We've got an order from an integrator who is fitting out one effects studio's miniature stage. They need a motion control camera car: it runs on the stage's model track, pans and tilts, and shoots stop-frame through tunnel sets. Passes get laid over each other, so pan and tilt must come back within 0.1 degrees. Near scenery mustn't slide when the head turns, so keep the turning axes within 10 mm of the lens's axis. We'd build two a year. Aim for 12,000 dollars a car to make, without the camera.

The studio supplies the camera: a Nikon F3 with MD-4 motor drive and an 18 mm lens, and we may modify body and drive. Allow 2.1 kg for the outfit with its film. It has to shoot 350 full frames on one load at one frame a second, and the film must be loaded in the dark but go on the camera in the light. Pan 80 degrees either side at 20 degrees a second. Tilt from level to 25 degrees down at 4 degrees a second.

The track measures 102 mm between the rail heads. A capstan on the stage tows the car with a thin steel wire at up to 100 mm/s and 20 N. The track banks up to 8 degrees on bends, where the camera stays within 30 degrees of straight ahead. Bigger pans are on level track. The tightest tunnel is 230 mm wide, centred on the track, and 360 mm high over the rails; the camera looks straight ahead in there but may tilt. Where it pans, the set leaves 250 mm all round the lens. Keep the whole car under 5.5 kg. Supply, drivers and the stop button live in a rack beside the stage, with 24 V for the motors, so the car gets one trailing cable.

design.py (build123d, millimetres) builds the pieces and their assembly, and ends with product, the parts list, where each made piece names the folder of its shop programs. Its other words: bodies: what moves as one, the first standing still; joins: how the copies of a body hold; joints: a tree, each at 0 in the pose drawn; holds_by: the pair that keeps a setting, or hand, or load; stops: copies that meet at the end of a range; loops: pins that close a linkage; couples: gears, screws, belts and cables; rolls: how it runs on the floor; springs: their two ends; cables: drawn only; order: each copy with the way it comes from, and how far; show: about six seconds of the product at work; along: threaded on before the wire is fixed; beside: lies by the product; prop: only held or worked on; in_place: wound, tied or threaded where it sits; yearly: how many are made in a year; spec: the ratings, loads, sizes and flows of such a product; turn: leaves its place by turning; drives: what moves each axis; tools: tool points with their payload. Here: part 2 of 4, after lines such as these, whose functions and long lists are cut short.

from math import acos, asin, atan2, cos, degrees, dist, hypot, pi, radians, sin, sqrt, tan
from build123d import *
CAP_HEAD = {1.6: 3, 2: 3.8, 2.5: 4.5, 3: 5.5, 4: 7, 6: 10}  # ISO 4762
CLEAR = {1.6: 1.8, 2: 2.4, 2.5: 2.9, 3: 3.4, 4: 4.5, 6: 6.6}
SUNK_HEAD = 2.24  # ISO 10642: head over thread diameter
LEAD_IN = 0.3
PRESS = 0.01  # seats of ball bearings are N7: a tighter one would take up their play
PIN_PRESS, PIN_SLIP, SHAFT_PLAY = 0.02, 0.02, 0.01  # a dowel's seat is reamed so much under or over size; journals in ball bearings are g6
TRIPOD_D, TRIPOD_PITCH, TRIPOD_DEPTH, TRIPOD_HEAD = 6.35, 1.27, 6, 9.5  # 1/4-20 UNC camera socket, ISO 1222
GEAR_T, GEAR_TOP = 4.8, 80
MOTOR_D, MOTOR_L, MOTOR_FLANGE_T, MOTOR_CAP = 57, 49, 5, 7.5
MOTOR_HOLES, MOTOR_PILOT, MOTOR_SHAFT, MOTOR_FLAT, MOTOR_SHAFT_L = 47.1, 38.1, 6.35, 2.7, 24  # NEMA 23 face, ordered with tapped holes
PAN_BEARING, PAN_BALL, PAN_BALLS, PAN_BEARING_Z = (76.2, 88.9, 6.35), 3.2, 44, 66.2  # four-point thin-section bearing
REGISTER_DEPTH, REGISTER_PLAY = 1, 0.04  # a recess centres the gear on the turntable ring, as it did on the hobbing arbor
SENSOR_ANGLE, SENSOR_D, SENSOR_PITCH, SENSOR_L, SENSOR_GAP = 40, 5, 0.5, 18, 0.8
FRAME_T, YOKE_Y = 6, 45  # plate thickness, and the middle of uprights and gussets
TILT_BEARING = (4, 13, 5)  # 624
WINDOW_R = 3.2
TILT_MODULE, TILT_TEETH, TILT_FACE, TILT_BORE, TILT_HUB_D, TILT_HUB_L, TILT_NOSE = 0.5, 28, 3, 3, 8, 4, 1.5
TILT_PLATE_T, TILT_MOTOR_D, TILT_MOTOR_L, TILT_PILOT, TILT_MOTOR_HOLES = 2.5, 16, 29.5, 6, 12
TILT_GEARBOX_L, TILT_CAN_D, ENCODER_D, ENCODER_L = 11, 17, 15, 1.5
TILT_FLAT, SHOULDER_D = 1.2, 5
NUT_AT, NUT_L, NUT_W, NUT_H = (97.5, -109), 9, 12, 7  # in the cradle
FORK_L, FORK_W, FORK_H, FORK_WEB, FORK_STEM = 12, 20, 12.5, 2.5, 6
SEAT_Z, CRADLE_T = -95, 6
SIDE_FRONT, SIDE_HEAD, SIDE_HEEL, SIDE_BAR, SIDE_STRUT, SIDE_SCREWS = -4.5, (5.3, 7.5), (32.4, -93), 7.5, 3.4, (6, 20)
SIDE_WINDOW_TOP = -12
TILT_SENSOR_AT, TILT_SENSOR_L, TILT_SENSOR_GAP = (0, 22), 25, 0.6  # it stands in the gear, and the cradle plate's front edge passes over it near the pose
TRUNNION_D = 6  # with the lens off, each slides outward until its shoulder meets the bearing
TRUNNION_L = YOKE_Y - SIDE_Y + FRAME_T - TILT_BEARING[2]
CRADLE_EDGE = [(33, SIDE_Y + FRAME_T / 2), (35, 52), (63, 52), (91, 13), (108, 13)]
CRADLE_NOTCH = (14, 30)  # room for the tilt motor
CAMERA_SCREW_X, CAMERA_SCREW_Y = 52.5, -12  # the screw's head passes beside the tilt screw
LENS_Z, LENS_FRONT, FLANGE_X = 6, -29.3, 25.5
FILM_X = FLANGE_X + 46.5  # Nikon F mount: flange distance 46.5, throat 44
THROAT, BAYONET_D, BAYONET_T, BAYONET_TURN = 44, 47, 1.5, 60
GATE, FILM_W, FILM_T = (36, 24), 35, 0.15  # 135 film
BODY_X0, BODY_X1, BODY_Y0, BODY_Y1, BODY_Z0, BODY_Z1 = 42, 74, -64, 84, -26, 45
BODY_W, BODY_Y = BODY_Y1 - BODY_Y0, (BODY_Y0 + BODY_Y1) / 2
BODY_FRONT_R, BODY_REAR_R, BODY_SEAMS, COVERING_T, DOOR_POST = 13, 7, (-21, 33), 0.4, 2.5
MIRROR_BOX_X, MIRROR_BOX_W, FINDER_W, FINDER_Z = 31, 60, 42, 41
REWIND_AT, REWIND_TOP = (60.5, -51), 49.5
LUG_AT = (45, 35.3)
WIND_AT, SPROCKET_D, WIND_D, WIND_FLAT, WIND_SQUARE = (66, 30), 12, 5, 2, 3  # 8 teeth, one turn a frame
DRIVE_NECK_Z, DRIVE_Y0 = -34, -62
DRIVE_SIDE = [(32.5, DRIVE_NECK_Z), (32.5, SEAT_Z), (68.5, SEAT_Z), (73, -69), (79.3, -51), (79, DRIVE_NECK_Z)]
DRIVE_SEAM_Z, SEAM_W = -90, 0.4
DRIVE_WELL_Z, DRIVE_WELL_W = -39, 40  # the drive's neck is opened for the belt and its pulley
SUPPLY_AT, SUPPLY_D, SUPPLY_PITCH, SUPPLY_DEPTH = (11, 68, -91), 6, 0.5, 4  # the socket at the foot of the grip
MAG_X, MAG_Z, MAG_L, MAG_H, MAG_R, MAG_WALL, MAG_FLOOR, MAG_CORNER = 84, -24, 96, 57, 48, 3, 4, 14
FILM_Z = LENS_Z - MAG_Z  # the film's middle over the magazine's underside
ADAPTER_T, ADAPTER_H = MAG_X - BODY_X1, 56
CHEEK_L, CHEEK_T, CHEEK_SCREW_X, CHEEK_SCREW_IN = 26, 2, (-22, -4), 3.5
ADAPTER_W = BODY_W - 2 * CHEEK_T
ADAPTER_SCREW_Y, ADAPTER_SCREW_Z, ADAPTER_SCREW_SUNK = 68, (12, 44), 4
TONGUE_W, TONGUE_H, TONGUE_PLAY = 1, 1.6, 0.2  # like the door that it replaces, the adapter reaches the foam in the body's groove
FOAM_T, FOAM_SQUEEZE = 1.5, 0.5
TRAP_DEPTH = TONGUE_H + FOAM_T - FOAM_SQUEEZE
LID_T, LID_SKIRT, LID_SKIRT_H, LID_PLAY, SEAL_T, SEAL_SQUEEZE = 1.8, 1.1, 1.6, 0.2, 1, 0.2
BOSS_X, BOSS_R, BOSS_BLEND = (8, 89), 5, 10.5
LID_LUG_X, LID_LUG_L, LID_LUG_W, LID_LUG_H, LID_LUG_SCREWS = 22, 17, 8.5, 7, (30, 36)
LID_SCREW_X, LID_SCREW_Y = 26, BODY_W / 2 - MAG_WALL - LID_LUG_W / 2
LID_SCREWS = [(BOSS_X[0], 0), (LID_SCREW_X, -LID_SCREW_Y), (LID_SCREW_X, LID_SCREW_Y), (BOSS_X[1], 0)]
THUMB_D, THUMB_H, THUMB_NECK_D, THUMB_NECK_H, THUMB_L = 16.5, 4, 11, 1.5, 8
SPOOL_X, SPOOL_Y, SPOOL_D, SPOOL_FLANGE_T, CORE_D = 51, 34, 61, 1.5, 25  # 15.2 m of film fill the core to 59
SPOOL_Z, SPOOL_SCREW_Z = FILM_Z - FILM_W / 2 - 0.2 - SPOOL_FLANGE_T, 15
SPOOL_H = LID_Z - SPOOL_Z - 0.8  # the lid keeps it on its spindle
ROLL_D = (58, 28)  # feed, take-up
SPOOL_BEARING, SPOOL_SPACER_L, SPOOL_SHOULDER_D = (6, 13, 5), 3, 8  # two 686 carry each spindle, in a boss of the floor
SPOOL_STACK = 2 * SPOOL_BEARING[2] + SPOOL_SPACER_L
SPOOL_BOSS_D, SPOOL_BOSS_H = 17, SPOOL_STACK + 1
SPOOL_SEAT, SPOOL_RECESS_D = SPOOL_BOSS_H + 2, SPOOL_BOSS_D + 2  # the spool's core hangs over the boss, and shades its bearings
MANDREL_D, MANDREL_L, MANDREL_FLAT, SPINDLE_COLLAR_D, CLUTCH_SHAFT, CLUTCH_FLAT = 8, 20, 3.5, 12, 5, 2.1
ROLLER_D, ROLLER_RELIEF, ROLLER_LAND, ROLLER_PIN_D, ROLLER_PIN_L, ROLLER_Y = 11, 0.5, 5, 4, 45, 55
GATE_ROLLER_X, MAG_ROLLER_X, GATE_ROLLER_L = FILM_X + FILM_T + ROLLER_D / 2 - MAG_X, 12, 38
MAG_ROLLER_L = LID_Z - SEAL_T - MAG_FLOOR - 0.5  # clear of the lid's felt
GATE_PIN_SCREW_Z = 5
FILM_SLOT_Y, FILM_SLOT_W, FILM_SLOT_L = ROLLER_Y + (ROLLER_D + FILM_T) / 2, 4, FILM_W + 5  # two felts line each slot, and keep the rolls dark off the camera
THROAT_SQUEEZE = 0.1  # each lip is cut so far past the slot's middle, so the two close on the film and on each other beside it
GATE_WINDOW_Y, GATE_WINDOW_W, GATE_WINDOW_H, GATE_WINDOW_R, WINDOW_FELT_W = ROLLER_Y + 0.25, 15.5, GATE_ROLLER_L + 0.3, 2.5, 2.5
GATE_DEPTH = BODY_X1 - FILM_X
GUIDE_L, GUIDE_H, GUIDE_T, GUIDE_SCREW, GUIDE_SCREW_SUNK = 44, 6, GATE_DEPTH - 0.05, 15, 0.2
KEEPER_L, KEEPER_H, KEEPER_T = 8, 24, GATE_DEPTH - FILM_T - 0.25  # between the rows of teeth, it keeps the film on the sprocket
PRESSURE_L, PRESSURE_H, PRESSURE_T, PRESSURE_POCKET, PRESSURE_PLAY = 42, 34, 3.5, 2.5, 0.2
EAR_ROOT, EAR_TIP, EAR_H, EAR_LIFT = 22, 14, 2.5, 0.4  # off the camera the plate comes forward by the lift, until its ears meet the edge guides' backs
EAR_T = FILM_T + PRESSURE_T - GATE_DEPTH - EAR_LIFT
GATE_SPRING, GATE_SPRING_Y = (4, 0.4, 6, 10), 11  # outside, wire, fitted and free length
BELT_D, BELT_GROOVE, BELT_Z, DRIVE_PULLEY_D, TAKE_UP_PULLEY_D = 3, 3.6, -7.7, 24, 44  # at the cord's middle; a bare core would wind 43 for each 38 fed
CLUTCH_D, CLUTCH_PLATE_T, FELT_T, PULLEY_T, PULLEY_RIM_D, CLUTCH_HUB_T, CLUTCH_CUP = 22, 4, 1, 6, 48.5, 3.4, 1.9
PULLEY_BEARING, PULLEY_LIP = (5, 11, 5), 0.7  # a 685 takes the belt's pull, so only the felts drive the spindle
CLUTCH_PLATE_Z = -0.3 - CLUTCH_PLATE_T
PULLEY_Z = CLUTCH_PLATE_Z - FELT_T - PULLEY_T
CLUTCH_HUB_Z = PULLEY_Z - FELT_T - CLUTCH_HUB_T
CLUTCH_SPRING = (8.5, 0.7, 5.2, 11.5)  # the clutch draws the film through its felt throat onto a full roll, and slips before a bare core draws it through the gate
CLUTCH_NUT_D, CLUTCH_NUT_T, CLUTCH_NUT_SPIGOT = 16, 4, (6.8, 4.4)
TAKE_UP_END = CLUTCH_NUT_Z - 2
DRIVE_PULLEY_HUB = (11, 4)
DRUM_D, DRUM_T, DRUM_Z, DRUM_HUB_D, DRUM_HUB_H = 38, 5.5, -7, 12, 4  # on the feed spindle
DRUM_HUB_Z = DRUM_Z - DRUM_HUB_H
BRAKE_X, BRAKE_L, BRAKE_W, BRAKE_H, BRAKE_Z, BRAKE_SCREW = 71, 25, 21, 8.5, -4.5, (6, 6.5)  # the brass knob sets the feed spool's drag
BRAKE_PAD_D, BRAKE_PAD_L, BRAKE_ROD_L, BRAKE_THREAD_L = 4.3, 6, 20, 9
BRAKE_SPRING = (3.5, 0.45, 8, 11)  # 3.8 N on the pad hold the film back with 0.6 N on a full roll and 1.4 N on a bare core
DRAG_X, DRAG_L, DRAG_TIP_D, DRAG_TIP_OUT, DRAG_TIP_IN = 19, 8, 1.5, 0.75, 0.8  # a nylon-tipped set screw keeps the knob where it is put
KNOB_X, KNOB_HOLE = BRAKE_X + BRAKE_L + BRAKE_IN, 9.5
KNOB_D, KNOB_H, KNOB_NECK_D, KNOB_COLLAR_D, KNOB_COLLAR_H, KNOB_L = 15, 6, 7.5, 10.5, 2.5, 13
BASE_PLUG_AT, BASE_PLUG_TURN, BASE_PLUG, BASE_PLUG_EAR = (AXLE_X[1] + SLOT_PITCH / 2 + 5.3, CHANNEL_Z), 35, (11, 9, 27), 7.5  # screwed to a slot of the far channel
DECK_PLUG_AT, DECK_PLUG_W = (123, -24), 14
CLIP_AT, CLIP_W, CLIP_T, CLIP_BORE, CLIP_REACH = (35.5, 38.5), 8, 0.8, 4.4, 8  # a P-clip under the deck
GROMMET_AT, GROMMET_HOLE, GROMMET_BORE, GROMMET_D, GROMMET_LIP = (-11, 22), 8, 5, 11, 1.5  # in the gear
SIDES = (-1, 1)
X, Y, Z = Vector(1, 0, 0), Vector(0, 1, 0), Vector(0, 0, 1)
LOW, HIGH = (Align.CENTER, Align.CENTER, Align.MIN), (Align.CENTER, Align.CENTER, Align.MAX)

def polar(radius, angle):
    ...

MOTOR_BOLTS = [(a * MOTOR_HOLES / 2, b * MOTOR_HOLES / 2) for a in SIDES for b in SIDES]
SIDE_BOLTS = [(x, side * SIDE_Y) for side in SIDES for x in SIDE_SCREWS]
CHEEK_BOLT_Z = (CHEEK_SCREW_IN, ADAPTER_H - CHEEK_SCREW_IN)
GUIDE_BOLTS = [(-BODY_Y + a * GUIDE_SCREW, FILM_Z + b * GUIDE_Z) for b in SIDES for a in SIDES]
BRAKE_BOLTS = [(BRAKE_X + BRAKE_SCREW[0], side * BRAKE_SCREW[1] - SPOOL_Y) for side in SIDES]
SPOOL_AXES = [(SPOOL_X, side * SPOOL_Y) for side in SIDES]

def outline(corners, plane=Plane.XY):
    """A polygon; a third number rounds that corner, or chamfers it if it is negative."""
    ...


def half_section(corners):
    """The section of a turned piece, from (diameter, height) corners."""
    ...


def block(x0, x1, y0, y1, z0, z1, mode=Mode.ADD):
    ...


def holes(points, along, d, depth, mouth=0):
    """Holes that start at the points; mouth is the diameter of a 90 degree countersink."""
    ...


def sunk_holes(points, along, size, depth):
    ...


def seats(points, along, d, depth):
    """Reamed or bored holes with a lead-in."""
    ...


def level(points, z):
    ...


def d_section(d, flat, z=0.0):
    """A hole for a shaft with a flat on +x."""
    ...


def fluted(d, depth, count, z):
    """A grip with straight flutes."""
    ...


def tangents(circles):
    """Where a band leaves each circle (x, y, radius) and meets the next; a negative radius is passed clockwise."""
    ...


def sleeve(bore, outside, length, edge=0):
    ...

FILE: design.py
# ---- Cradle


def make_side_frame():
    (head_x, head_z), (heel_x, heel_z), front = SIDE_HEAD, SIDE_HEEL, SIDE_FRONT + SIDE_STRUT
    slope = (heel_x - head_x) / (head_z - heel_z)
    inner = lambda z: heel_x - SIDE_STRUT * hypot(1, slope) - slope * (z - heel_z)
    sill = SEAT_Z + SIDE_BAR
    with BuildPart() as frame:
        extrude(outline([(SIDE_FRONT, SEAT_Z), (heel_x, SEAT_Z), SIDE_HEEL, (head_x, head_z, 3), (SIDE_FRONT, head_z, 3)], Plane.XZ), FRAME_T / 2, both=True)
        window = [(front, sill), (inner(sill), sill), (inner(SIDE_WINDOW_TOP), SIDE_WINDOW_TOP), (front, SIDE_WINDOW_TOP)]
        extrude(outline([(*c, WINDOW_R) for c in window], Plane.XZ), FRAME_T / 2, both=True, mode=Mode.SUBTRACT)
        for side in SIDES:
            seats([(0, side * FRAME_T / 2, 0)], -side * Y, TRUNNION_D, FRAME_T / 2)
        holes([(0, 0, head_z)], -Z, 2.5, head_z)
        holes([(x, 0, SEAT_Z) for x in SIDE_SCREWS], Z, 2.5, SIDE_BAR)
    return frame.part


def make_trunnion():
    """A sliding fit in frame and bearing; the origin lies in its shoulder."""
    body, journal, width = TRUNNION_D - SHAFT_PLAY, TILT_BEARING[0] - SHAFT_PLAY, TILT_BEARING[2]
    with BuildPart() as pin:
        revolve(half_section([(0, -TRUNNION_L), (body, -TRUNNION_L, -0.3), (body, 0, -0.2), (journal, 0), (journal, width, -0.4), (0, width)]), Axis.Z)
    return pin.part


def make_cradle_plate():
    (depth, width), tail = CRADLE_NOTCH, CRADLE_EDGE[-1][1]
    half = [(depth, width / 2, 6), (SIDE_FRONT, width / 2), (SIDE_FRONT, CRADLE_EDGE[0][1]), *[(*c, r) for c, r in zip(CRADLE_EDGE, (4.5, 2, 2, 6, 1))]]
    with BuildPart() as plate:
        extrude(outline(half + [(c[0], -c[1], *c[2:]) for c in half[::-1]]), CRADLE_T, dir=Z)
        with BuildSketch():
            with Locations((CAMERA_SCREW_X, CAMERA_SCREW_Y)):
                SlotCenterToCenter(3, TRIPOD_D + 0.45)
        extrude(amount=CRADLE_T, mode=Mode.SUBTRACT)
        sunk_holes(level(SIDE_BOLTS, 0), Z, 2.5, CRADLE_T)
        seats([(NUT_AT[0], 0, 0)], Z, FORK_STEM, CRADLE_T)
        holes([(NUT_AT[0], -tail, CRADLE_T / 2)], Y, 3, tail)
    return plate.part


# ---- Magazine


def magazine_plan(grow, z):
    half = BODY_W / 2 + grow
    return outline([(-grow, -half, max(grow, 0)), (MAG_L + grow, -half, MAG_R + grow), (MAG_L + grow, half, MAG_R + grow), (-grow, half, max(grow, 0))], Plane.XY.offset(z))


def film_room(z):
    """The inside of the shell, with a boss for a lid screw on the front and on the rear wall."""
    half, rear, r = BODY_W / 2 - MAG_WALL, MAG_L - MAG_WALL, BOSS_R
    front_tip, rear_tip = BOSS_X[0] + r, BOSS_X[1] - r
    side = [(front_tip, r, 3), (MAG_WALL, r + 3, BOSS_BLEND), (MAG_WALL, half, MAG_CORNER), (rear, half, MAG_R - MAG_WALL), (rear, r + 3, BOSS_BLEND), (rear_tip, r, 2)]
    return outline(side + [(c[0], -c[1], c[2]) for c in side[::-1]], Plane.XY.offset(z))


def make_magazine_shell():
    with BuildPart() as shell:
        extrude(magazine_plan(0, 0), MAG_H, dir=Z)
        extrude(film_room(MAG_FLOOR), MAG_H, dir=Z, mode=Mode.SUBTRACT)
        with BuildSketch(Plane.YZ):
            with Locations(*[(side * FILM_SLOT_Y, FILM_Z) for side in SIDES]):
                SlotOverall(FILM_SLOT_L, FILM_SLOT_W, rotation=90)
        extrude(amount=MAG_ROLLER_X, mode=Mode.SUBTRACT)
        with Locations(*SPOOL_AXES):
            Cylinder(SPOOL_BOSS_D / 2, SPOOL_BOSS_H, align=LOW)
        holes(level(SPOOL_AXES, 0), Z, SPOOL_BEARING[1] - 2, SPOOL_BOSS_H)
        seats(level(SPOOL_AXES, 0), Z, SPOOL_BEARING[1] - PRESS, SPOOL_STACK)
        seats([(MAG_ROLLER_X, side * ROLLER_Y, 0) for side in SIDES], Z, ROLLER_PIN_D - PIN_PRESS, MAG_FLOOR)
        holes(level(BRAKE_BOLTS, 0), Z, 3, MAG_FLOOR)
        holes([(x, 0, MAG_H) for x in BOSS_X], -Z, 4, 10)
        holes([(0, side * ADAPTER_SCREW_Y, z) for side in SIDES for z in ADAPTER_SCREW_Z], X, 2.5, 5.5)
        for side in SIDES:
            sunk_holes([(x, side * BODY_W / 2, MAG_H - LID_LUG_H / 2) for x in LID_LUG_SCREWS], -side * Y, 2, MAG_WALL)
    return shell.part


def make_magazine_lid():
    """Its skirt and the felt under it trap the light."""
    with BuildPart() as lid:
        extrude(magazine_plan(LID_PLAY + LID_SKIRT, -LID_SKIRT_H), LID_SKIRT_H + LID_T, dir=Z)
        extrude(magazine_plan(LID_PLAY, 0), LID_SKIRT_H, dir=-Z, mode=Mode.SUBTRACT)
        holes(level(LID_SCREWS, LID_T), -Z, CLEAR[4], LID_T)
        holes([(-LID_PLAY + 0.7, side * (BODY_W / 2 + LID_PLAY - 0.7), 0) for side in SIDES], -Z, 2, LID_SKIRT_H)  # corner reliefs
    return lid.part


def make_lid_seal():
    with BuildPart() as seal:
        extrude(magazine_plan(0, 0), SEAL_T, dir=Z)
        extrude(magazine_plan(-2 * BOSS_X[0], 0), SEAL_T, dir=Z, mode=Mode.SUBTRACT)
        holes(level(LID_SCREWS, 0), Z, CLEAR[4], SEAL_T)
    return seal.part


def make_throat_felt():
    """One lip of a film slot; the film passes on y = 0."""
    with BuildPart() as felt:
        with BuildSketch():
            SlotOverall(FILM_SLOT_L, FILM_SLOT_W)
            with Locations((0, -THROAT_SQUEEZE)):
                Rectangle(FILM_SLOT_L, FILM_SLOT_W, align=(Align.CENTER, Align.MAX), mode=Mode.SUBTRACT)
        extrude(amount=MAG_WALL)
    return felt.part


def gate_window(grow=0):
    with BuildSketch() as window:
        RectangleRounded(GATE_WINDOW_W + 2 * grow, GATE_WINDOW_H + 2 * grow, GATE_WINDOW_R + grow)
    return window.sketch


def make_window_felt():
    """It seals the adapter to the shell round a roller's window."""
    with BuildPart() as felt:
        extrude(gate_window(WINDOW_FELT_W), SEAL_T, dir=Z)
        extrude(gate_window(), SEAL_T, dir=Z, mode=Mode.SUBTRACT)
    return felt.part


def make_lid_lug():
    """Its back lies on y = 0, against the shell's side wall."""
    with BuildPart() as lug:
        block(0, LID_LUG_L, 0, LID_LUG_W, -LID_LUG_H / 2, LID_LUG_H / 2)
        holes([(LID_SCREW_X - LID_LUG_X, LID_LUG_W / 2, LID_LUG_H / 2)], -Z, 4, LID_LUG_H)
        holes([(x - LID_LUG_X, 0, 0) for x in LID_LUG_SCREWS], Y, 2, LID_LUG_W)
    return lug.part


def make_thumb_screw():
    top = THUMB_NECK_H + THUMB_H
    with BuildPart() as screw:
        revolve(half_section([
            (0, -THUMB_L), (4, -THUMB_L, -0.5), (4, -1.9), (3, -1.4), (3, 0), (THUMB_NECK_D, 0), (THUMB_NECK_D, THUMB_NECK_H),
            (THUMB_D, THUMB_NECK_H, -0.5), (THUMB_D, top, -0.5), (0, top)]), Axis.Z)
    return screw.part


def back_rim(play=0):
    """The adapter's tongue, or with play the body's groove for it; the cheeks close the groove's sides."""
    inset = 2 * (TONGUE_W + play)
    with BuildSketch() as rim:
        Rectangle(ADAPTER_W, ADAPTER_H + 2 * play)
        RectangleRounded(ADAPTER_W - inset, ADAPTER_H - inset, 3.2 - play, mode=Mode.SUBTRACT)
    return rim.sketch


def pressure_outline():
    half = [(PRESSURE_L / 2, PRESSURE_H / 2, 3), (EAR_ROOT / 2, PRESSURE_H / 2, 4.5), (EAR_TIP / 2, PRESSURE_H / 2 + EAR_H, 3)]
    top = half + [(-u, v, r) for u, v, r in half[::-1]]
    return outline(top + [(-u, -v, r) for u, v, r in top])


def make_adapter():
    """It takes the place of the camera's back and carries the gate's guides, pressure plate, keeper and rollers."""
    half, front = ADAPTER_W / 2, -ADAPTER_T
    spring_seat = FILM_T + PRESSURE_T + GATE_SPRING[2] - GATE_DEPTH
    screws = [(front, side * ADAPTER_SCREW_Y, z) for side in SIDES for z in ADAPTER_SCREW_Z]
    with BuildPart() as adapter:
        block(front, 0, -half, half, 0, ADAPTER_H)
        with BuildSketch(Plane.YZ.offset(front)):
            with Locations((0, ADAPTER_H / 2)):
                add(back_rim())
        extrude(amount=-TONGUE_H)
        for grow, depth in ((0, ADAPTER_T), (WINDOW_FELT_W, SEAL_T - SEAL_SQUEEZE)):
            with BuildSketch(Plane.YZ):
                with Locations(*[(side * GATE_WINDOW_Y, FILM_Z) for side in SIDES]):
                    add(gate_window(grow))
            extrude(amount=-depth, mode=Mode.SUBTRACT)
        with BuildSketch(Plane.YZ.offset(front)):
            with Locations((-BODY_Y, FILM_Z)):
                add(pressure_outline())
            offset(amount=PRESSURE_PLAY)
        extrude(amount=PRESSURE_POCKET, mode=Mode.SUBTRACT)
        with BuildSketch(Plane.YZ.offset(front)):
            with Locations((WIND_AT[1] - BODY_Y, FILM_Z)):
                RectangleRounded(KEEPER_L, KEEPER_H, 2)
        extrude(amount=-KEEPER_T)
        with BuildSketch(Plane.YZ):  # lightening pocket in the back
            with Locations((30, FILM_Z)):
                RectangleRounded(24, 40, 5)
        extrude(amount=-7, mode=Mode.SUBTRACT)
        holes([(front, -BODY_Y + a * GATE_SPRING_Y, FILM_Z) for a in SIDES], X, GATE_SPRING[0] + 1, spring_seat)
        holes([(front, y, z) for y, z in GUIDE_BOLTS], X, 2, 6)
        holes(screws, X, CLEAR[2.5], ADAPTER_T)
        holes(screws, X, CAP_HEAD[2.5] + 0.5, ADAPTER_SCREW_SUNK)
        seats([(GATE_ROLLER_X, side * ROLLER_Y, 0) for side in SIDES], Z, ROLLER_PIN_D + PIN_SLIP, FILM_Z)
        holes([(0, side * ROLLER_Y, GATE_PIN_SCREW_Z) for side in SIDES], -X, 2.5, -GATE_ROLLER_X)
        for side in SIDES:
            holes([(CHEEK_SCREW_X[1], side * half, z) for z in CHEEK_BOLT_Z], -side * Y, 2, 6)
    return adapter.part


def make_adapter_cheek():
    with BuildPart() as cheek:
        with BuildSketch():
            RectangleRounded(CHEEK_L, ADAPTER_H, 0.5, align=(Align.MAX, Align.CENTER))
        extrude(amount=CHEEK_T)
        sunk_holes([(x, z - ADAPTER_H / 2, CHEEK_T) for x in CHEEK_SCREW_X for z in CHEEK_BOLT_Z], -Z, 2, CHEEK_T)
    return cheek.part


def make_edge_guide():
    with BuildPart() as guide:
        Box(GUIDE_H, GUIDE_L, GUIDE_T, align=LOW)
        holes([(0, a * GUIDE_SCREW, GUIDE_T) for a in SIDES], -Z, CLEAR[2], GUIDE_T, 2 * (SUNK_HEAD + GUIDE_SCREW_SUNK))
    return guide.part


def make_pressure_plate():
    """The film's side lies on z = 0."""
    with BuildPart() as plate:
        with BuildSketch():
            RectangleRounded(PRESSURE_L, PRESSURE_H, 3)
        extrude(amount=PRESSURE_T)
        with BuildSketch(Plane.XY.offset(PRESSURE_T)):
            add(pressure_outline())
        extrude(amount=-EAR_T)
    return plate.part


def coil(outside, wire, fitted, _free):
    return sleeve(outside - 2 * wire, outside, fitted)


def make_gate_spring():
    return coil(*GATE_SPRING)


def make_clutch_spring():
    return coil(*CLUTCH_SPRING)


def make_brake_spring():
    return coil(*BRAKE_SPRING)


def roller(length, middle):
    """It touches the film on the perforations only."""
    bore, waist, half = ROLLER_PIN_D + 0.2, ROLLER_D - 2 * ROLLER_RELIEF, FILM_W / 2 - ROLLER_LAND
    with BuildPart() as part:
        revolve(half_section([
            (bore, 0), (ROLLER_D, 0, -0.4), (ROLLER_D, middle - half - 1.5), (waist, middle - half), (waist, middle + half),
            (ROLLER_D, middle + half + 1.5), (ROLLER_D, length, -0.4), (bore, length)]), Axis.Z)
    return part.part


def make_gate_roller():
    return roller(GATE_ROLLER_L, GATE_ROLLER_L / 2)


def make_magazine_roller():
    return roller(MAG_ROLLER_L, FILM_Z - MAG_FLOOR)


def make_spool():
    """The film's end is taped to its core."""
    # Its set screw is only a key on the spindle's flat, so it lifts off with its roll; the screw is drawn tight
    seat = SPOOL_SEAT - SPOOL_Z
    with BuildPart() as spool:
        revolve(half_section([
            (MANDREL_D, seat), (SPOOL_RECESS_D, seat), (SPOOL_RECESS_D, 0), (SPOOL_D, 0), (SPOOL_D, SPOOL_FLANGE_T), (CORE_D, SPOOL_FLANGE_T),
            (CORE_D, SPOOL_H, -0.5), (MANDREL_D, SPOOL_H)]), Axis.Z)
        holes([(CORE_D / 2, 0, SPOOL_SCREW_Z)], -X, 3, CORE_D / 2)
    return spool.part


def film_spindle(tail):
    """z counts from the magazine's underside; tail is the section below the bearings."""
    collar, top, journal, mandrel = SPOOL_BOSS_H + 0.5, SPOOL_SEAT + MANDREL_L, SPOOL_BEARING[0] - SHAFT_PLAY, MANDREL_D - 0.05
    with BuildPart() as spindle:
        revolve(half_section([
            *tail, (CLUTCH_SHAFT - SHAFT_PLAY, LEAD_IN), (journal, LEAD_IN, -LEAD_IN), (journal, SPOOL_STACK), (SPOOL_SHOULDER_D, SPOOL_STACK), (SPOOL_SHOULDER_D, collar),
            (SPINDLE_COLLAR_D, collar, -0.3), (SPINDLE_COLLAR_D, SPOOL_SEAT, -0.3), (mandrel, SPOOL_SEAT), (mandrel, top, -0.8), (0, top)]), Axis.Z)
        block(MANDREL_FLAT, MANDREL_D, -MANDREL_D, MANDREL_D, SPOOL_Z + SPOOL_SCREW_Z - 3, top, Mode.SUBTRACT)
    return spindle.part


def make_feed_spindle():
    end = DRUM_HUB_Z - 0.3
    with BuildPart() as spindle:
        add(film_spindle([(0, end), (CLUTCH_SHAFT - SHAFT_PLAY, end, -0.3)]))
        block(CLUTCH_FLAT, CLUTCH_SHAFT, -CLUTCH_SHAFT, CLUTCH_SHAFT, end, DRUM_Z, Mode.SUBTRACT)
    return spindle.part


def make_take_up_spindle():
    step = CLUTCH_HUB_Z + CLUTCH_CUP - 0.5
    with BuildPart() as spindle:
        add(film_spindle([(0, TAKE_UP_END), (4, TAKE_UP_END, -0.5), (4, step), (CLUTCH_SHAFT - SHAFT_PLAY, step, -0.3)]))
        block(CLUTCH_FLAT, CLUTCH_SHAFT, -CLUTCH_SHAFT, CLUTCH_SHAFT, step, CLUTCH_HUB_Z + CLUTCH_HUB_T + 0.5, Mode.SUBTRACT)
    return spindle.part


def make_spindle_spacer():
    return sleeve(SPOOL_BEARING[0] + 0.1, SPOOL_SHOULDER_D, SPOOL_SPACER_L)


def make_clutch_plate():
    """Its nose bears on the lower bearing's inner ring."""
    with BuildPart() as plate:
        revolve(half_section([
            (CLUTCH_SHAFT, 0), (CLUTCH_D, 0, -0.2), (CLUTCH_D, CLUTCH_PLATE_T, -0.2), (SPOOL_SHOULDER_D, CLUTCH_PLATE_T),
            (SPOOL_SHOULDER_D, -CLUTCH_PLATE_Z), (CLUTCH_SHAFT, -CLUTCH_PLATE_Z)]), Axis.Z)
        holes([(CLUTCH_D / 2, 0, CLUTCH_PLATE_T / 2)], -X, 2, CLUTCH_D / 2)
    return plate.part


def make_clutch_felt():
    return sleeve(CLUTCH_SHAFT + 0.2, CLUTCH_D, FELT_T)


def belt_groove(cord_d, z):
    with BuildSketch(Plane.XZ) as groove:
        with Locations(((cord_d - BELT_D + BELT_GROOVE) / 2 + 2, z)):
            SlotCenterToCenter(4, BELT_GROOVE)
    return groove.sketch


def make_take_up_pulley():
    seat, lip, middle, rim = PULLEY_BEARING[1] - PRESS, PULLEY_BEARING[1] - 2, BELT_Z - PULLEY_Z, TAKE_UP_PULLEY_D + 2
    with BuildPart() as pulley:
        revolve(half_section([
            (lip, 0), (PULLEY_RIM_D, 0, -0.3), (PULLEY_RIM_D, middle), (rim, middle), (rim, PULLEY_T), (seat, PULLEY_T, -LEAD_IN), (seat, PULLEY_LIP), (lip, PULLEY_LIP)]), Axis.Z)
        revolve(belt_groove(TAKE_UP_PULLEY_D, middle), Axis.Z, mode=Mode.SUBTRACT)
    return pulley.part


def make_drive_pulley():
    """The origin lies in the belt's plane."""
    (hub, hub_h), half, rim = DRIVE_PULLEY_HUB, BELT_D / 2 + 1, DRIVE_PULLEY_D + 2
    with BuildPart() as pulley:
        revolve(half_section([(WIND_D, -half - hub_h, -LEAD_IN), (hub, -half - hub_h), (hub, -half), (rim, -half), (rim, half), (WIND_D, half)]), Axis.Z)
        revolve(belt_groove(DRIVE_PULLEY_D, 0), Axis.Z, mode=Mode.SUBTRACT)
        holes([(hub / 2, 0, -half - hub_h / 2)], -X, 2, hub / 2)
    return pulley.part


def make_clutch_hub():
    """It slides on the spindle's flat, so the slipping pulley can't turn the spring and the nut."""
    cup = CLUTCH_SPRING[0] + 0.5
    with BuildPart() as hub:
        revolve(half_section([(cup, 0), (CLUTCH_D, 0, -0.6), (CLUTCH_D, CLUTCH_HUB_T), (0, CLUTCH_HUB_T), (0, CLUTCH_CUP), (cup, CLUTCH_CUP)]), Axis.Z)
        extrude(d_section(CLUTCH_SHAFT + 0.1, CLUTCH_FLAT + 0.1), CLUTCH_HUB_T, dir=Z, mode=Mode.SUBTRACT)
    return hub.part


def make_clutch_nut():
    """Its spigot centres the spring, and meets the hub before the spring goes solid."""
    (spigot, height), bore = CLUTCH_NUT_SPIGOT, CLUTCH_SHAFT + 0.2
    with BuildPart() as nut:
        revolve(half_section([
            (4, 0), (CLUTCH_NUT_D, 0, -0.6), (CLUTCH_NUT_D, CLUTCH_NUT_T, -0.6), (spigot, CLUTCH_NUT_T), (spigot, CLUTCH_NUT_T + height, -0.3),
            (bore, CLUTCH_NUT_T + height), (bore, CLUTCH_NUT_T + 1), (4, CLUTCH_NUT_T + 1)]), Axis.Z)
    return nut.part


def make_brake_drum():
    """z counts from the magazine's underside, where its nose bears on the lower bearing's inner ring."""
    top = DRUM_Z + DRUM_T
    with BuildPart() as drum:
        revolve(half_section([
            (CLUTCH_SHAFT, DRUM_HUB_Z), (DRUM_HUB_D, DRUM_HUB_Z, -0.3), (DRUM_HUB_D, DRUM_Z), (DRUM_D, DRUM_Z, -0.2), (DRUM_D, top, -0.2),
            (SPOOL_SHOULDER_D, top), (SPOOL_SHOULDER_D, 0), (CLUTCH_SHAFT, 0)]), Axis.Z)
        holes([(DRUM_HUB_D / 2, 0, DRUM_Z - DRUM_HUB_H / 2)], -X, 2, DRUM_HUB_D / 2)
    return drum.part


def make_brake_bar():
    """Its top lies on z = 0, against the magazine's floor. Spring and pad go in from the front, and never pass the thread."""
    with BuildPart() as bar:
        block(0, BRAKE_L, -BRAKE_W / 2, BRAKE_W / 2, -BRAKE_H, 0)
        holes([(BRAKE_L, 0, BRAKE_Z)], -X, 4, BRAKE_L)
        holes([(0, 0, BRAKE_Z)], X, CLEAR[4], BRAKE_L - BRAKE_THREAD_L)
        bolts = [(BRAKE_SCREW[0], side * BRAKE_SCREW[1], -BRAKE_H) for side in SIDES]
        holes(bolts, Z, CLEAR[3], BRAKE_H)
        holes(bolts, Z, 6, 4)
        holes([(DRAG_X, -BRAKE_W / 2, BRAKE_Z)], Y, 3, BRAKE_W / 2)
    return bar.part


def make_brake_pad():
    with BuildPart() as pad:
        revolve(half_section([(0, 0), (BRAKE_PAD_D, 0, -LEAD_IN), (BRAKE_PAD_D, BRAKE_PAD_L), (0, BRAKE_PAD_L)]), Axis.Z)
    return pad.part


def make_brake_knob():
    neck = KNOB_L - KNOB_H
    with BuildPart() as knob:
        revolve(half_section([
            (0, 0), (KNOB_COLLAR_D, 0, -0.4), (KNOB_COLLAR_D, KNOB_COLLAR_H), (KNOB_NECK_D, KNOB_COLLAR_H, 1), (KNOB_NECK_D, neck, 1),
            (KNOB_D, neck, -0.8), (KNOB_D, KNOB_L, -0.8), (0, KNOB_L)]), Axis.Z)
        holes([(0, 0, 0)], Z, 4, KNOB_HOLE)
    return knob.part


# ---- Bought: camera, in the cradle's frame
# Body and drive are bought converted by a camera technician: the back is off, the body is tapped for the cheeks, and the drive's neck is opened round a lengthened wind shaft


def body_plan(inset, z):
    x0, x1, y0, y1, front, rear = BODY_X0 + inset, BODY_X1 - inset, BODY_Y0 + inset, BODY_Y1 - inset, BODY_FRONT_R - inset, BODY_REAR_R - inset
    return outline([(x0, y0, front), (x1, y0, rear), (x1, y1, rear), (x0, y1, front)], Plane.XY.offset(z))


def along_lens(x):
    return Plane.YZ.offset(x).shift_origin((x, 0, LENS_Z))


def post(at, d, z0, z1, mode=Mode.ADD):
    with Locations((*at, z0)):
        Cylinder(d / 2, z1 - z0, align=LOW, mode=mode)

def bayonet_lugs(plane, start, play=0):
    tip, half = BAYONET_D / 2 + play, 25 + degrees(2 * play / BAYONET_D)
    with BuildSketch(plane) as lugs:
        for k in range(3):
            with BuildLine():
                a, b = start + 120 * k - half, start + 120 * k + half
                RadiusArc(polar(tip, a), polar(tip, b), -tip)
                Polyline(polar(tip, b), polar(THROAT / 2 - 1, b), polar(THROAT / 2 - 1, a), polar(tip, a))
            make_face()
    return lugs.sketch


CHEEK_X = MAG_X - CHEEK_L
BODY_TAPS = [(MAG_X + CHEEK_SCREW_X[0], BODY_Y + side * (BODY_W / 2 - CHEEK_T), MAG_Z + z, side) for side in SIDES for z in CHEEK_BOLT_Z]
FILM_Z0, FILM_Z1 = LENS_Z - FILM_W / 2, LENS_Z + FILM_W / 2


def light_trap():
    """The floor of the groove round the body's back."""
    with BuildSketch(Plane.YZ.offset(BODY_X1 - TRAP_DEPTH)) as floor:
        with Locations((BODY_Y, MAG_Z + ADAPTER_H / 2)):
            add(back_rim(TONGUE_PLAY))
    return floor.sketch


def make_light_seal():
    with BuildPart() as foam:
        extrude(light_trap(), FOAM_T, dir=X)
    return foam.part


def make_camera_body():
    low, high = BODY_SEAMS
    with BuildPart() as body:
        extrude(body_plan(0, high), BODY_Z1 - high, dir=Z)  # top cover
        fillet(body.edges().group_by(Axis.Z)[-1], 1.5)
        extrude(body_plan(COVERING_T, low), high - low, dir=Z)
        extrude(body_plan(0, BODY_Z0), low - BODY_Z0, dir=Z)  # base cover
        block(CHEEK_X - DOOR_POST, CHEEK_X, BODY_Y0, BODY_Y1, low, high)  # the door's posts
        block(CHEEK_X, BODY_X1, BODY_Y0, BODY_Y1, MAG_Z, MAG_Z + ADAPTER_H, Mode.SUBTRACT)  # where the back door was
        block(CHEEK_X, BODY_X1, BODY_Y0 + CHEEK_T, BODY_Y1 - CHEEK_T, MAG_Z, MAG_Z + ADAPTER_H)
        extrude(light_trap(), TRAP_DEPTH, dir=X, mode=Mode.SUBTRACT)
        half = MIRROR_BOX_W / 2
        extrude(outline([(BODY_X0 + 1, -half), (BODY_X0 + 1, half), (35.5, half, 1), (35.5, half - 2), (MIRROR_BOX_X, half - 2, 1.5), (MIRROR_BOX_X, 2 - half, 1.5), (35.5, 2 - half), (35.5, -half, 1)], Plane.XY.offset(BODY_Z0 + 1.5)), FINDER_Z - BODY_Z0 - 1.5, dir=Z)
        with BuildSketch(along_lens(FLANGE_X + BAYONET_T)):  # aperture coupling ring
            Circle(half + 1)
        extrude(amount=MIRROR_BOX_X - FLANGE_X - BAYONET_T)
        y, z = polar(half + 1, 140)
        holes([(29, y, LENS_Z + z)], (0, -y, -z), 1.8, 0.4)  # its screw
        block(35, BODY_X0, -half, 2 - half, LENS_Z - 5, LENS_Z + 5, Mode.SUBTRACT)  # lens release in its recess
        with Locations(Plane(origin=(BODY_X0 + 1, 1 - half, LENS_Z), z_dir=-X)):
            add(revolve(half_section([(0, 0), (5.6, 0), (5.6, 9.5, 1.8), (0, 9.5)]), Axis.Z, mode=Mode.PRIVATE))
        post(REWIND_AT, 24, BODY_Z1, BODY_Z1 + 2)  # film speed dial
        post(REWIND_AT, 23, BODY_Z1 + 2, BODY_Z1 + 2.6)
        post(REWIND_AT, 24, BODY_Z1 + 2.6, REWIND_TOP)
        block(71.5, 73.5, REWIND_AT[1] - 4, REWIND_AT[1] + 4, BODY_Z1 - 1, 56)  # flash shoe's contact post
        with Locations((58, 35)):  # shutter speed dial
            add(extrude(fluted(21, 0.4, 30, BODY_Z1), 10, dir=Z, mode=Mode.PRIVATE))
        post((60, 62), 17, BODY_Z1, BODY_Z1 + 7)  # wind lever and release
        post((60, 62), 7, BODY_Z1 + 7, BODY_Z1 + 11)
        extrude(outline([(62, 56), (66, 66), (74, 50, 2), (74, 46.5, 1)], Plane.XY.offset(BODY_Z1 + 4)), 2.5, dir=Z)
        block(MIRROR_BOX_X, BODY_X1, -FINDER_W / 2, FINDER_W / 2, FINDER_Z, BODY_Z1, Mode.SUBTRACT)
        # Inside: throat, mirror box, gate, film channel and chambers
        holes([(FLANGE_X, 0, LENS_Z)], X, BAYONET_D + 0.4, 9)
        block(FLANGE_X + 8, FILM_X - 4, -20, 20, LENS_Z - 16, LENS_Z + 20, Mode.SUBTRACT)
        block(FLANGE_X + 12, FILM_X - 8, -18, 18, LENS_Z + 20, FINDER_Z, Mode.SUBTRACT)
        block(FILM_X - 4, FILM_X, -GATE[0] / 2, GATE[0] / 2, LENS_Z - GATE[1] / 2, LENS_Z + GATE[1] / 2, Mode.SUBTRACT)
        block(FILM_X, BODY_X1, BODY_Y0 + 7, BODY_Y1 - 7, FILM_Z0 - GUIDE_H - 0.5, FILM_Z1 + GUIDE_H + 0.5, Mode.SUBTRACT)
        for y in (BODY_Y - ROLLER_Y, BODY_Y + ROLLER_Y - 4):
            extrude(outline([(47, y - 12, 11), (BODY_X1, y - 12), (BODY_X1, y + 12), (47, y + 12, 11)], Plane.XY.offset(FILM_Z0 - 3)), FILM_W + 6, dir=Z, mode=Mode.SUBTRACT)
        post(WIND_AT, SPROCKET_D + 3, FILM_Z0 - 0.1, FILM_Z1 + 0.1, Mode.SUBTRACT)
        post(WIND_AT, WIND_D + 0.06, BODY_Z0, FILM_Z1 + 6, Mode.SUBTRACT)
        holes([(CAMERA_SCREW_X, 0, BODY_Z0)], Z, TRIPOD_D, TRIPOD_DEPTH)
        for *at, side in BODY_TAPS:
            holes([at], -side * Y, 2, 5.5)
    return body.part


def make_body_covering():
    with BuildPart() as covering:
        extrude(body_plan(0, -17), 44, dir=Z)
        extrude(body_plan(COVERING_T, -17), 44, dir=Z, mode=Mode.SUBTRACT)
        block(BODY_X0 - 1, CHEEK_X - DOOR_POST - SEAM_W, BODY_Y0 - 1, -MIRROR_BOX_W / 2 - 4, BODY_Z0, BODY_Z1, Mode.INTERSECT)
    return covering.part


def make_grip_covering():
    with BuildPart() as covering:
        extrude(body_plan(0, -17), 44, dir=Z)
        extrude(body_plan(COVERING_T, -17), 44, dir=Z, mode=Mode.SUBTRACT)
        block(BODY_X0 - 1, CHEEK_X - DOOR_POST - SEAM_W, MIRROR_BOX_W / 2, BODY_Y1 + 1, BODY_Z0, BODY_Z1, Mode.INTERSECT)
    return covering.part


def make_finder():
    half, eaves = FINDER_W / 2, 56
    with BuildPart() as finder:
        for x0, x1, width, z in ((20, 80, FINDER_W, eaves), (22, 78, 36, 62.3), (30.5, 46, 12, 72.4)):  # prism roof
            with BuildSketch(Plane.XY.offset(z)):
                with Locations(((x0 + x1) / 2, 0)):
                    Rectangle(x1 - x0, width)
        loft(ruled=True)
        block(20, 80, -half, half, 47.5, eaves)
        block(22.3, BODY_X1, -half, half, FINDER_Z, 47.5)
        extrude(outline([(18.3, 48.5, 0.8), (23, 48.5), (23, 62), (18.3, 62, 0.8)], Plane.XZ), 18, both=True)  # name plate
        extrude(outline([(BODY_X1, 33), (80.5, 33), (80.5, 62, 2), (BODY_X1, 64)], Plane.XZ), 16, both=True)  # eyepiece housing
        with BuildSketch(Plane.YZ.offset(80.5)):
            with Locations((0, 46)):
                Circle(9.5)
                Circle(7.5, mode=Mode.SUBTRACT)
        extrude(amount=1.7)
        for side in SIDES:
            block(20, 75, side * half, side * (half + 0.4), eaves - 1, eaves)  # the roof's rim
            block(75, 75 + SEAM_W, side * half, side * (half - 0.5), 47.5, eaves + 1, Mode.SUBTRACT)  # the eyepiece's seam
            block(32, 48, side * half, side * (half + 0.3), 44, 53.5)  # release slide in its frame
            block(33, 47, side * half, side * (half + 0.8), 46, 53)
            for k in range(6):
                block(34.4 + 2 * k, 35.6 + 2 * k, side * half, side * (half + 2), 46.8, 52)
            holes([(25.7, side * half, 51)], -side * Y, 2.6, 0.5)
    return finder.part


def make_bayonet_ring():
    with BuildPart() as ring:
        with BuildSketch(along_lens(FLANGE_X)):
            Circle(28.5)
            Circle(THROAT / 2, mode=Mode.SUBTRACT)
        extrude(amount=BAYONET_T)
        extrude(bayonet_lugs(along_lens(FLANGE_X), 30, 0.2), BAYONET_T, dir=X, mode=Mode.SUBTRACT)
    return ring.part


def make_mirror():
    with BuildPart() as glass:
        extrude(outline([(39, LENS_Z - 12), (FILM_X - 4, LENS_Z + 17), (FILM_X - 4, LENS_Z + 15.5), (40.5, LENS_Z - 12)], Plane.XZ), 20, both=True)
    return glass.part


def make_shutter_curtain():
    with BuildPart() as curtain:
        block(FILM_X - 3, FILM_X - 2.7, -GATE[0] / 2, GATE[0] / 2, LENS_Z - GATE[1] / 2, LENS_Z + GATE[1] / 2)
    return curtain.part


def make_rewind_shoe():
    with BuildPart() as shoe:
        revolve(half_section([(0, 0), (21.5, 0), (21.5, 1.3), (19.5, 1.3), (19.5, 2), (21, 2), (21, 3.3, -0.4), (3.3, 3.3), (3.3, 9.5), (0, 9.5)]), Axis.Z)
    return shoe.part


def make_rewind_knob():
    """It stands pulled up, as there is no cassette."""
    with BuildPart() as knob:
        extrude(fluted(17, 0.5, 24, 0), 4, dir=Z)
        revolve(half_section([(0, 4), (16, 4), (13, 5.6), (0, 5.6)]), Axis.Z)
        block(-2, 2, -9, 3, 1.5, 6)  # folded crank
    return knob.part


def strap_lug(side):
    face = BODY_Y + side * (BODY_W / 2 + 1.5)
    with BuildPart() as lug:
        with Locations(Plane(origin=(LUG_AT[0], face, LUG_AT[1]), z_dir=-side * Y)):
            Cylinder(2.9, 12, align=LOW)
        extrude(body_plan(0, BODY_SEAMS[1]), BODY_Z1 - BODY_SEAMS[1], dir=Z, mode=Mode.SUBTRACT)
        extrude(body_plan(COVERING_T, 0), BODY_SEAMS[1], dir=Z, mode=Mode.SUBTRACT)
        holes([(LUG_AT[0], face, LUG_AT[1])], -side * Y, 2, 3)
        plane = Plane.XZ.offset(-face + side * 1.2)
        corners = [(LUG_AT[0] - 1, LUG_AT[1] + 2.5), (LUG_AT[0] - 14, LUG_AT[1] - 7), (LUG_AT[0] + 1.5, LUG_AT[1] - 14.5)]
        with BuildSketch(plane):  # triangular split ring
            add(outline([(*c, 3) for c in corners]))
            offset(amount=-1.2, mode=Mode.SUBTRACT)
        extrude(amount=0.6, both=True)
    return lug.part


def make_near_strap_lug():
    return strap_lug(-1)


def make_far_strap_lug():
    return strap_lug(1)


def make_sprocket():
    with BuildPart() as sprocket:
        revolve(half_section([
            (0, BODY_Z0), (WIND_D, BODY_Z0), (WIND_D, FILM_Z0), (SPROCKET_D, FILM_Z0), (SPROCKET_D, FILM_Z0 + 5), (SPROCKET_D - 2, FILM_Z0 + 5), (SPROCKET_D - 2, FILM_Z1 - 5),
            (SPROCKET_D, FILM_Z1 - 5), (SPROCKET_D, FILM_Z1), (WIND_D, FILM_Z1), (WIND_D, FILM_Z1 + 5), (0, FILM_Z1 + 5)]), Axis.Z)
        with Locations((0, 0, FILM_Z0 + 3.4), (0, 0, FILM_Z1 - 3.4)):
            with PolarLocations(SPROCKET_D / 2, 8):
                Box(2, 1.2, 1.8)
        block(-WIND_SQUARE / 2, WIND_SQUARE / 2, -WIND_SQUARE / 2, WIND_SQUARE / 2, BODY_Z0, BODY_Z0 + 3.5, Mode.SUBTRACT)
    return sprocket.part


def make_motor_drive():
    with BuildPart() as drive:
        extrude(outline([(*c, r) for c, r in zip(DRIVE_SIDE, (0, 0, 0, 30, 20, 0))], Plane.XZ.offset(-DRIVE_Y0)), BODY_Y1 - DRIVE_Y0, dir=Y)
        ends = [e for e in drive.edges() if e.bounding_box().size.Y < 0.01 and e.bounding_box().size.Z > 0.01]
        fillet(ends, 6)
        with BuildSketch(Plane.XY.offset(DRIVE_SEAM_Z)):  # the base cover's seam
            add(outline([(30, DRIVE_Y0), (72, DRIVE_Y0), (72, BODY_Y1), (30, BODY_Y1)]))
            add(outline([(x, y, 5.6) for x, y in ((33, DRIVE_Y0 + SEAM_W), (69, DRIVE_Y0 + SEAM_W), (69, BODY_Y1 - SEAM_W), (33, BODY_Y1 - SEAM_W))]), mode=Mode.SUBTRACT)
        extrude(amount=SEAM_W, mode=Mode.SUBTRACT)
        extrude(outline([(43.5, DRIVE_Y0, 12), (76, DRIVE_Y0, 10), (76, BODY_Y1, 10), (43.5, BODY_Y1, 12)], Plane.XY.offset(DRIVE_NECK_Z)), MAG_Z - 2 - DRIVE_NECK_Z, dir=Z)
        extrude(outline([(72, -36), (80, -36), (83, -39, 1.5), (82.7, -55, 3), (72, -64)], Plane.XZ.offset(42)), 52, dir=Y)  # frame counter and switches
        extrude(outline([(13.7, 52, 11), (BODY_X0 - 0.5, 52, 2), (BODY_X0 - 0.5, BODY_Y1 - 0.5, 2), (13.7, BODY_Y1 - 0.5, 11)], Plane.XY.offset(SEAT_Z)), 118, dir=Z)  # grip
        post((27, 68), 15, SEAT_Z + 118, SEAT_Z + 122)  # release
        post((27, 68), 8, SEAT_Z + 122, SEAT_Z + 125)
        extrude(outline([(11, 62, 1.5), (18, 62), (18, 74), (11, 74, 1.5)], Plane.XY.offset(SEAT_Z)), 15, dir=Z)  # supply socket
        holes([SUPPLY_AT], X, SUPPLY_D, SUPPLY_DEPTH + 1)
        block(DRIVE_SIDE[0][0] - 3, DRIVE_SIDE[0][0], -50, -44, -67, -58)  # remote terminal
        post((CAMERA_SCREW_X, 0), TRIPOD_D, BODY_Z0, BODY_Z0 + TRIPOD_DEPTH - 1)
        holes([(CAMERA_SCREW_X, CAMERA_SCREW_Y, SEAT_Z)], Z, TRIPOD_D, TRIPOD_DEPTH + 1)
        with BuildSketch(Plane.XY.offset(DRIVE_WELL_Z)):
            with Locations((WIND_AT[0] + 10, WIND_AT[1])):
                SlotCenterToCenter(20, DRIVE_WELL_W)
        extrude(amount=BODY_Z0 - DRIVE_WELL_Z, mode=Mode.SUBTRACT)
        post(WIND_AT, WIND_D + 0.06, DRIVE_WELL_Z - 10, DRIVE_WELL_Z, Mode.SUBTRACT)
    return drive.part


def make_drive_covering():
    with BuildPart() as covering:
        extrude(outline([(41.5, -89, 1), (63.5, -89, 1), (66.5, -70), (70, -50), (58.5, -48), (58.5, -38, 3), (41.5, -38, 1)], Plane.XZ.offset(-DRIVE_Y0)), COVERING_T, dir=-Y)
    return covering.part


def make_wind_coupling():
    with BuildPart() as coupling:
        post((0, 0), WIND_D, DRIVE_WELL_Z - 10, BODY_Z0)
        block(-WIND_SQUARE / 2, WIND_SQUARE / 2, -WIND_SQUARE / 2, WIND_SQUARE / 2, BODY_Z0, BODY_Z0 + 3)
        block(WIND_FLAT, WIND_D, -WIND_D, WIND_D, DRIVE_WELL_Z, BODY_Z0, Mode.SUBTRACT)
    return coupling.part


# The lens's pieces stand on its axis; z runs back from the tilt axis.
BARREL_D, FOCUS_RING, GRIP_RING, APERTURE_RING = 63, (-10, 1), (7.7, 12.2), (16.5, 23.5)


def make_lens():
    back = FLANGE_X + 2 * BAYONET_T
    with BuildPart() as lens:
        revolve(half_section([
            (0, LENS_FRONT + 9), (52, LENS_FRONT + 9), (52, LENS_FRONT + 7), (48, LENS_FRONT + 7), (49, LENS_FRONT + 6), (70, LENS_FRONT + 4), (72, LENS_FRONT + 4), (72, LENS_FRONT), (74, LENS_FRONT, -0.4), (74, -19, -0.6), (62, -17), (55.5, -17),
            (55.5, -13), (BARREL_D, -11), *[c for z0, z1 in (FOCUS_RING, GRIP_RING) for c in ((BARREL_D, z0), (BARREL_D - 3, z0), (BARREL_D - 3, z1), (BARREL_D, z1))], (BARREL_D, APERTURE_RING[1]),
            (58, APERTURE_RING[1]), (58, FLANGE_X), (THROAT - 0.1, FLANGE_X), (THROAT - 0.1, back), (34, back), (30, back + 4), (0, back + 4)]), Axis.Z)
        for k in range(3):
            extrude(fluted(64.8, 0.6, 72, APERTURE_RING[0] + 2.4 * k), 1.8, dir=Z)
        extrude(bayonet_lugs(Plane.XY.offset(FLANGE_X + BAYONET_T), -BAYONET_TURN), BAYONET_T, dir=Z)
    return lens.part


def make_focus_grip():
    z0, z1 = FOCUS_RING
    with BuildPart() as grip:
        post((0, 0), BARREL_D + 0.4, z0, z1)
        for z in (z0, (z0 + z1) / 2 + 0.3):
            extrude(fluted(65, 0.7, 90, z), (z1 - z0) / 2 - 0.3, dir=Z)
        post((0, 0), BARREL_D - 3, z0, z1, Mode.SUBTRACT)
    return grip.part


def make_grip_ring():
    z0, z1 = GRIP_RING
    with BuildPart() as ring:
        extrude(fluted(BARREL_D + 0.8, 0.1, 72, z0), z1 - z0, dir=Z)
        post((0, 0), BARREL_D - 3, z0, z1, Mode.SUBTRACT)
    return ring.part


def make_front_glass():
    with BuildPart() as glass:
        with BuildSketch(Plane.XZ):
            with BuildLine():
                Polyline((24, LENS_FRONT + 7), (26, LENS_FRONT + 7), (26, LENS_FRONT + 9), (0, LENS_FRONT + 9), (0, LENS_FRONT + 1))
                TangentArc((0, LENS_FRONT + 1), (24, LENS_FRONT + 7), tangent=(1, 0))
            make_face()
        revolve(axis=Axis.Z)
    return glass.part


def make_film():
    """From the feed roll round the rollers and through the gate to the take-up roll, in the magazine's frame."""
    wrap = ROLLER_D / 2 + FILM_T / 2
    way = [(SPOOL_X, -SPOOL_Y, (ROLL_D[0] + FILM_T) / 2), (MAG_ROLLER_X, -ROLLER_Y, -wrap), (GATE_ROLLER_X, -ROLLER_Y, -wrap),
           (GATE_ROLLER_X, ROLLER_Y, -wrap), (MAG_ROLLER_X, ROLLER_Y, -wrap), (SPOOL_X, SPOOL_Y, (ROLL_D[1] + FILM_T) / 2)]
    with BuildPart() as film:
        with BuildSketch(Plane.XY.offset(FILM_Z - FILM_W / 2)):
            with BuildLine():
                faces = [[(x, y, r + side * FILM_T / 2) for x, y, r in way] for side in SIDES]
                runs = [tangents(face) for face in faces]
                for face, straights in zip(faces, runs):
                    for run in straights:
                        Line(*run)
                    for before, after, circle in zip(straights, straights[1:], face[1:]):
                        RadiusArc(before[1], after[0], -circle[2])
                Line(runs[0][0][0], runs[1][0][0])
                Line(runs[0][-1][1], runs[1][-1][1])
            make_face()
        extrude(amount=FILM_W, dir=Z)
        with Locations(*[(FILM_X - MAG_X, WIND_AT[1] - BODY_Y, FILM_Z + side * (FILM_W / 2 - 3.4)) for side in SIDES]):
            Box(2, 9.5, 2.8, mode=Mode.SUBTRACT)  # the perforations at the sprocket
    return film.part


# ---- Bought: motors, bearings, belt, connectors


def make_pan_motor():
    """The face lies on z = 0."""
    with BuildPart() as motor:
        cap = MOTOR_CAP - MOTOR_L
        revolve(half_section([
            (0, -MOTOR_L), (MOTOR_D, -MOTOR_L, 1), (MOTOR_D, cap - 0.25), (MOTOR_D - 0.6, cap), (MOTOR_D, cap + 0.25), (MOTOR_D, -MOTOR_FLANGE_T), (0, -MOTOR_FLANGE_T)]), Axis.Z)
        with BuildSketch():
            RectangleRounded(MOTOR_D + 0.2, MOTOR_D + 0.2, 4)
        extrude(amount=-MOTOR_FLANGE_T)
        post((0, 0), MOTOR_PILOT, 0, 1.6)
        holes(level(MOTOR_BOLTS, 0), -Z, 3, MOTOR_FLANGE_T)
        post((0, 0), MOTOR_SHAFT + 0.06, -20, 1.6, Mode.SUBTRACT)
    return motor.part


def flatted_shaft(d, inside, length, flat, flat_from):
    with BuildPart() as shaft:
        revolve(half_section([(0, -inside), (d, -inside), (d, length, -0.3), (0, length)]), Axis.Z)
        block(flat, d, -d, d, flat_from, length, Mode.SUBTRACT)
    return shaft.part


def make_pan_motor_shaft():
    return flatted_shaft(MOTOR_SHAFT, 20, MOTOR_SHAFT_L, MOTOR_FLAT, 8)


def make_tilt_motor():
    can = ENCODER_L - TILT_MOTOR_L
    with BuildPart() as motor:
        revolve(half_section([
            (0, -TILT_MOTOR_L), (ENCODER_D, -TILT_MOTOR_L, -0.6), (ENCODER_D, can), (TILT_CAN_D, can, -0.4), (TILT_CAN_D, -TILT_GEARBOX_L), (TILT_MOTOR_D, -TILT_GEARBOX_L),
            (TILT_MOTOR_D, 0), (TILT_PILOT, 0), (TILT_PILOT, 2, -0.2), (0, 2)]), Axis.Z)
        holes([(0, side * TILT_MOTOR_HOLES / 2, 0) for side in SIDES], -Z, 1.6, 4)
        post((0, 0), TILT_BORE + 0.06, -8, 2, Mode.SUBTRACT)
    return motor.part


def make_tilt_motor_shaft():
    return flatted_shaft(TILT_BORE, 8, 11, TILT_FLAT, 3)


def inner_ring(bore, outside, width):
    return sleeve(bore, bore + 0.32 * (outside - bore), width)


def outer_ring(bore, outside, width):
    return sleeve(bore + 0.32 * (outside - bore) + 0.3, outside, width, 0.3)


def pan_bearing_ring(bore, outside):
    width, middle = PAN_BEARING[2], (PAN_BEARING[0] + PAN_BEARING[1]) / 4
    with BuildPart() as ring:
        with BuildSketch(Plane.XZ):
            with Locations(((bore + outside) / 4, width / 2)):
                Rectangle((outside - bore) / 2, width)
            chamfer(vertices(), 0.25)
            with Locations((middle, width / 2)):
                Circle(PAN_BALL * 0.52, mode=Mode.SUBTRACT)
        revolve(axis=Axis.Z)
    return ring.part


def make_pan_bearing_inner():
    return pan_bearing_ring(PAN_BEARING[0], (PAN_BEARING[0] + PAN_BEARING[1]) / 2 - 0.6 * PAN_BALL)


def make_pan_bearing_outer():
    return pan_bearing_ring((PAN_BEARING[0] + PAN_BEARING[1]) / 2 + 0.6 * PAN_BALL, PAN_BEARING[1])


def make_pan_bearing_balls():
    middle, height = (PAN_BEARING[0] + PAN_BEARING[1]) / 4, PAN_BEARING[2] / 2
    with BuildPart() as balls:
        with BuildSketch(Plane.XZ):  # cage
            with Locations((middle, height + 0.2 * PAN_BALL)):
                Rectangle(0.35 * PAN_BALL, 0.8 * PAN_BALL)
        revolve(axis=Axis.Z)
        with Locations((0, 0, height)):
            with PolarLocations(middle, PAN_BALLS):
                Sphere(PAN_BALL / 2)
    return balls.part


def make_belt():
    """In the magazine's frame, on z = 0."""
    small, large = (WIND_AT[0] - MAG_X, WIND_AT[1] - BODY_Y, DRIVE_PULLEY_D / 2), (SPOOL_X, SPOOL_Y, TAKE_UP_PULLEY_D / 2)
    out, back = tangents([small, large, small])
    with BuildPart() as belt:
        with BuildLine() as way:
            first = Line(*out)
            TangentArc(out[1], back[0], tangent=first % 1)
            second = Line(*back)
            TangentArc(back[1], out[0], tangent=second % 1)
        with BuildSketch(Plane(origin=first @ 0, z_dir=first % 0)):
            Circle(BELT_D / 2)
        sweep(path=way.wire())
    return belt.part


def proximity_sensor(length):
    """The sensing face lies on z = 0."""
    with BuildPart() as sensor:
        revolve(half_section([(0, -length), (SENSOR_D, -length, -0.5), (SENSOR_D, 0, -0.3), (0, 0)]), Axis.Z)
    return sensor.part


def make_home_sensor():
    return proximity_sensor(SENSOR_L)


def make_tilt_sensor():
    return proximity_sensor(TILT_SENSOR_L)


def make_base_connector():
    """It hangs by the hole in its upper ear, which is the origin; the trailing cable plugs into its lower end."""
    width, depth, length = BASE_PLUG
    with BuildPart() as plug:
        extrude(outline([(-3.5, 3.5, 2), (-width / 2, -4), (-width / 2, -length - 4), (width / 2, -length - 4), (width / 2, -4), (3.5, 3.5, 2)], Plane.XZ), BASE_PLUG_EAR, dir=Y)
        block(-width / 2, width / 2, 0, depth, -length - 4, -4)
        holes([(0, 0, 0)], Y, 3, BASE_PLUG_EAR)
        holes([(2 * i, depth / 2 + k, -length - 4) for i in range(-2, 3) for k in (-3, -1, 1, 3)], Z, 1.1, 5)
        block(-1, 1, depth - 0.8, depth, -length - 4, -length + 2, Mode.SUBTRACT)  # key way
    return plug.part


def make_deck_connector():
    with BuildPart() as plug:
        extrude(outline([(0, 0), (11.5, 0), (11.5, 2.5), (8, 8.7), (0, 4.2)], Plane.XZ), DECK_PLUG_W / 2, both=True)
        extrude(outline([(1, 4.7), (8, 8.6), (7.8, 9.8), (1, 5.8)], Plane.XZ), 3, both=True)  # latch
    return plug.part


def make_cable_clip():
    """The origin lies on its loop's axis."""
    top = CLIP_BORE / 2 + CLIP_T
    with BuildPart() as clip:
        with BuildSketch(Plane.XZ):
            Circle(top)
            with Locations((0, top)):
                Rectangle(CLIP_REACH + CLIP_W / 2, 2 * CLIP_T, align=(Align.MAX, Align.MAX))
            Circle(CLIP_BORE / 2, mode=Mode.SUBTRACT)
        extrude(amount=CLIP_W / 2, both=True)
        holes([(-CLIP_REACH, 0, top)], -Z, CLEAR[3], 2 * CLIP_T)
    return clip.part


def make_grommet():
    web = GEAR_T - REGISTER_DEPTH
    with BuildPart() as grommet:
        revolve(half_section([
            (GROMMET_BORE, -GROMMET_LIP), (GROMMET_D, -GROMMET_LIP, 1), (GROMMET_D, 0), (GROMMET_HOLE, 0), (GROMMET_HOLE, web), (GROMMET_D, web),
            (GROMMET_D, web + GROMMET_LIP, 1), (GROMMET_BORE, web + GROMMET_LIP)]), Axis.Z)
    return grommet.part
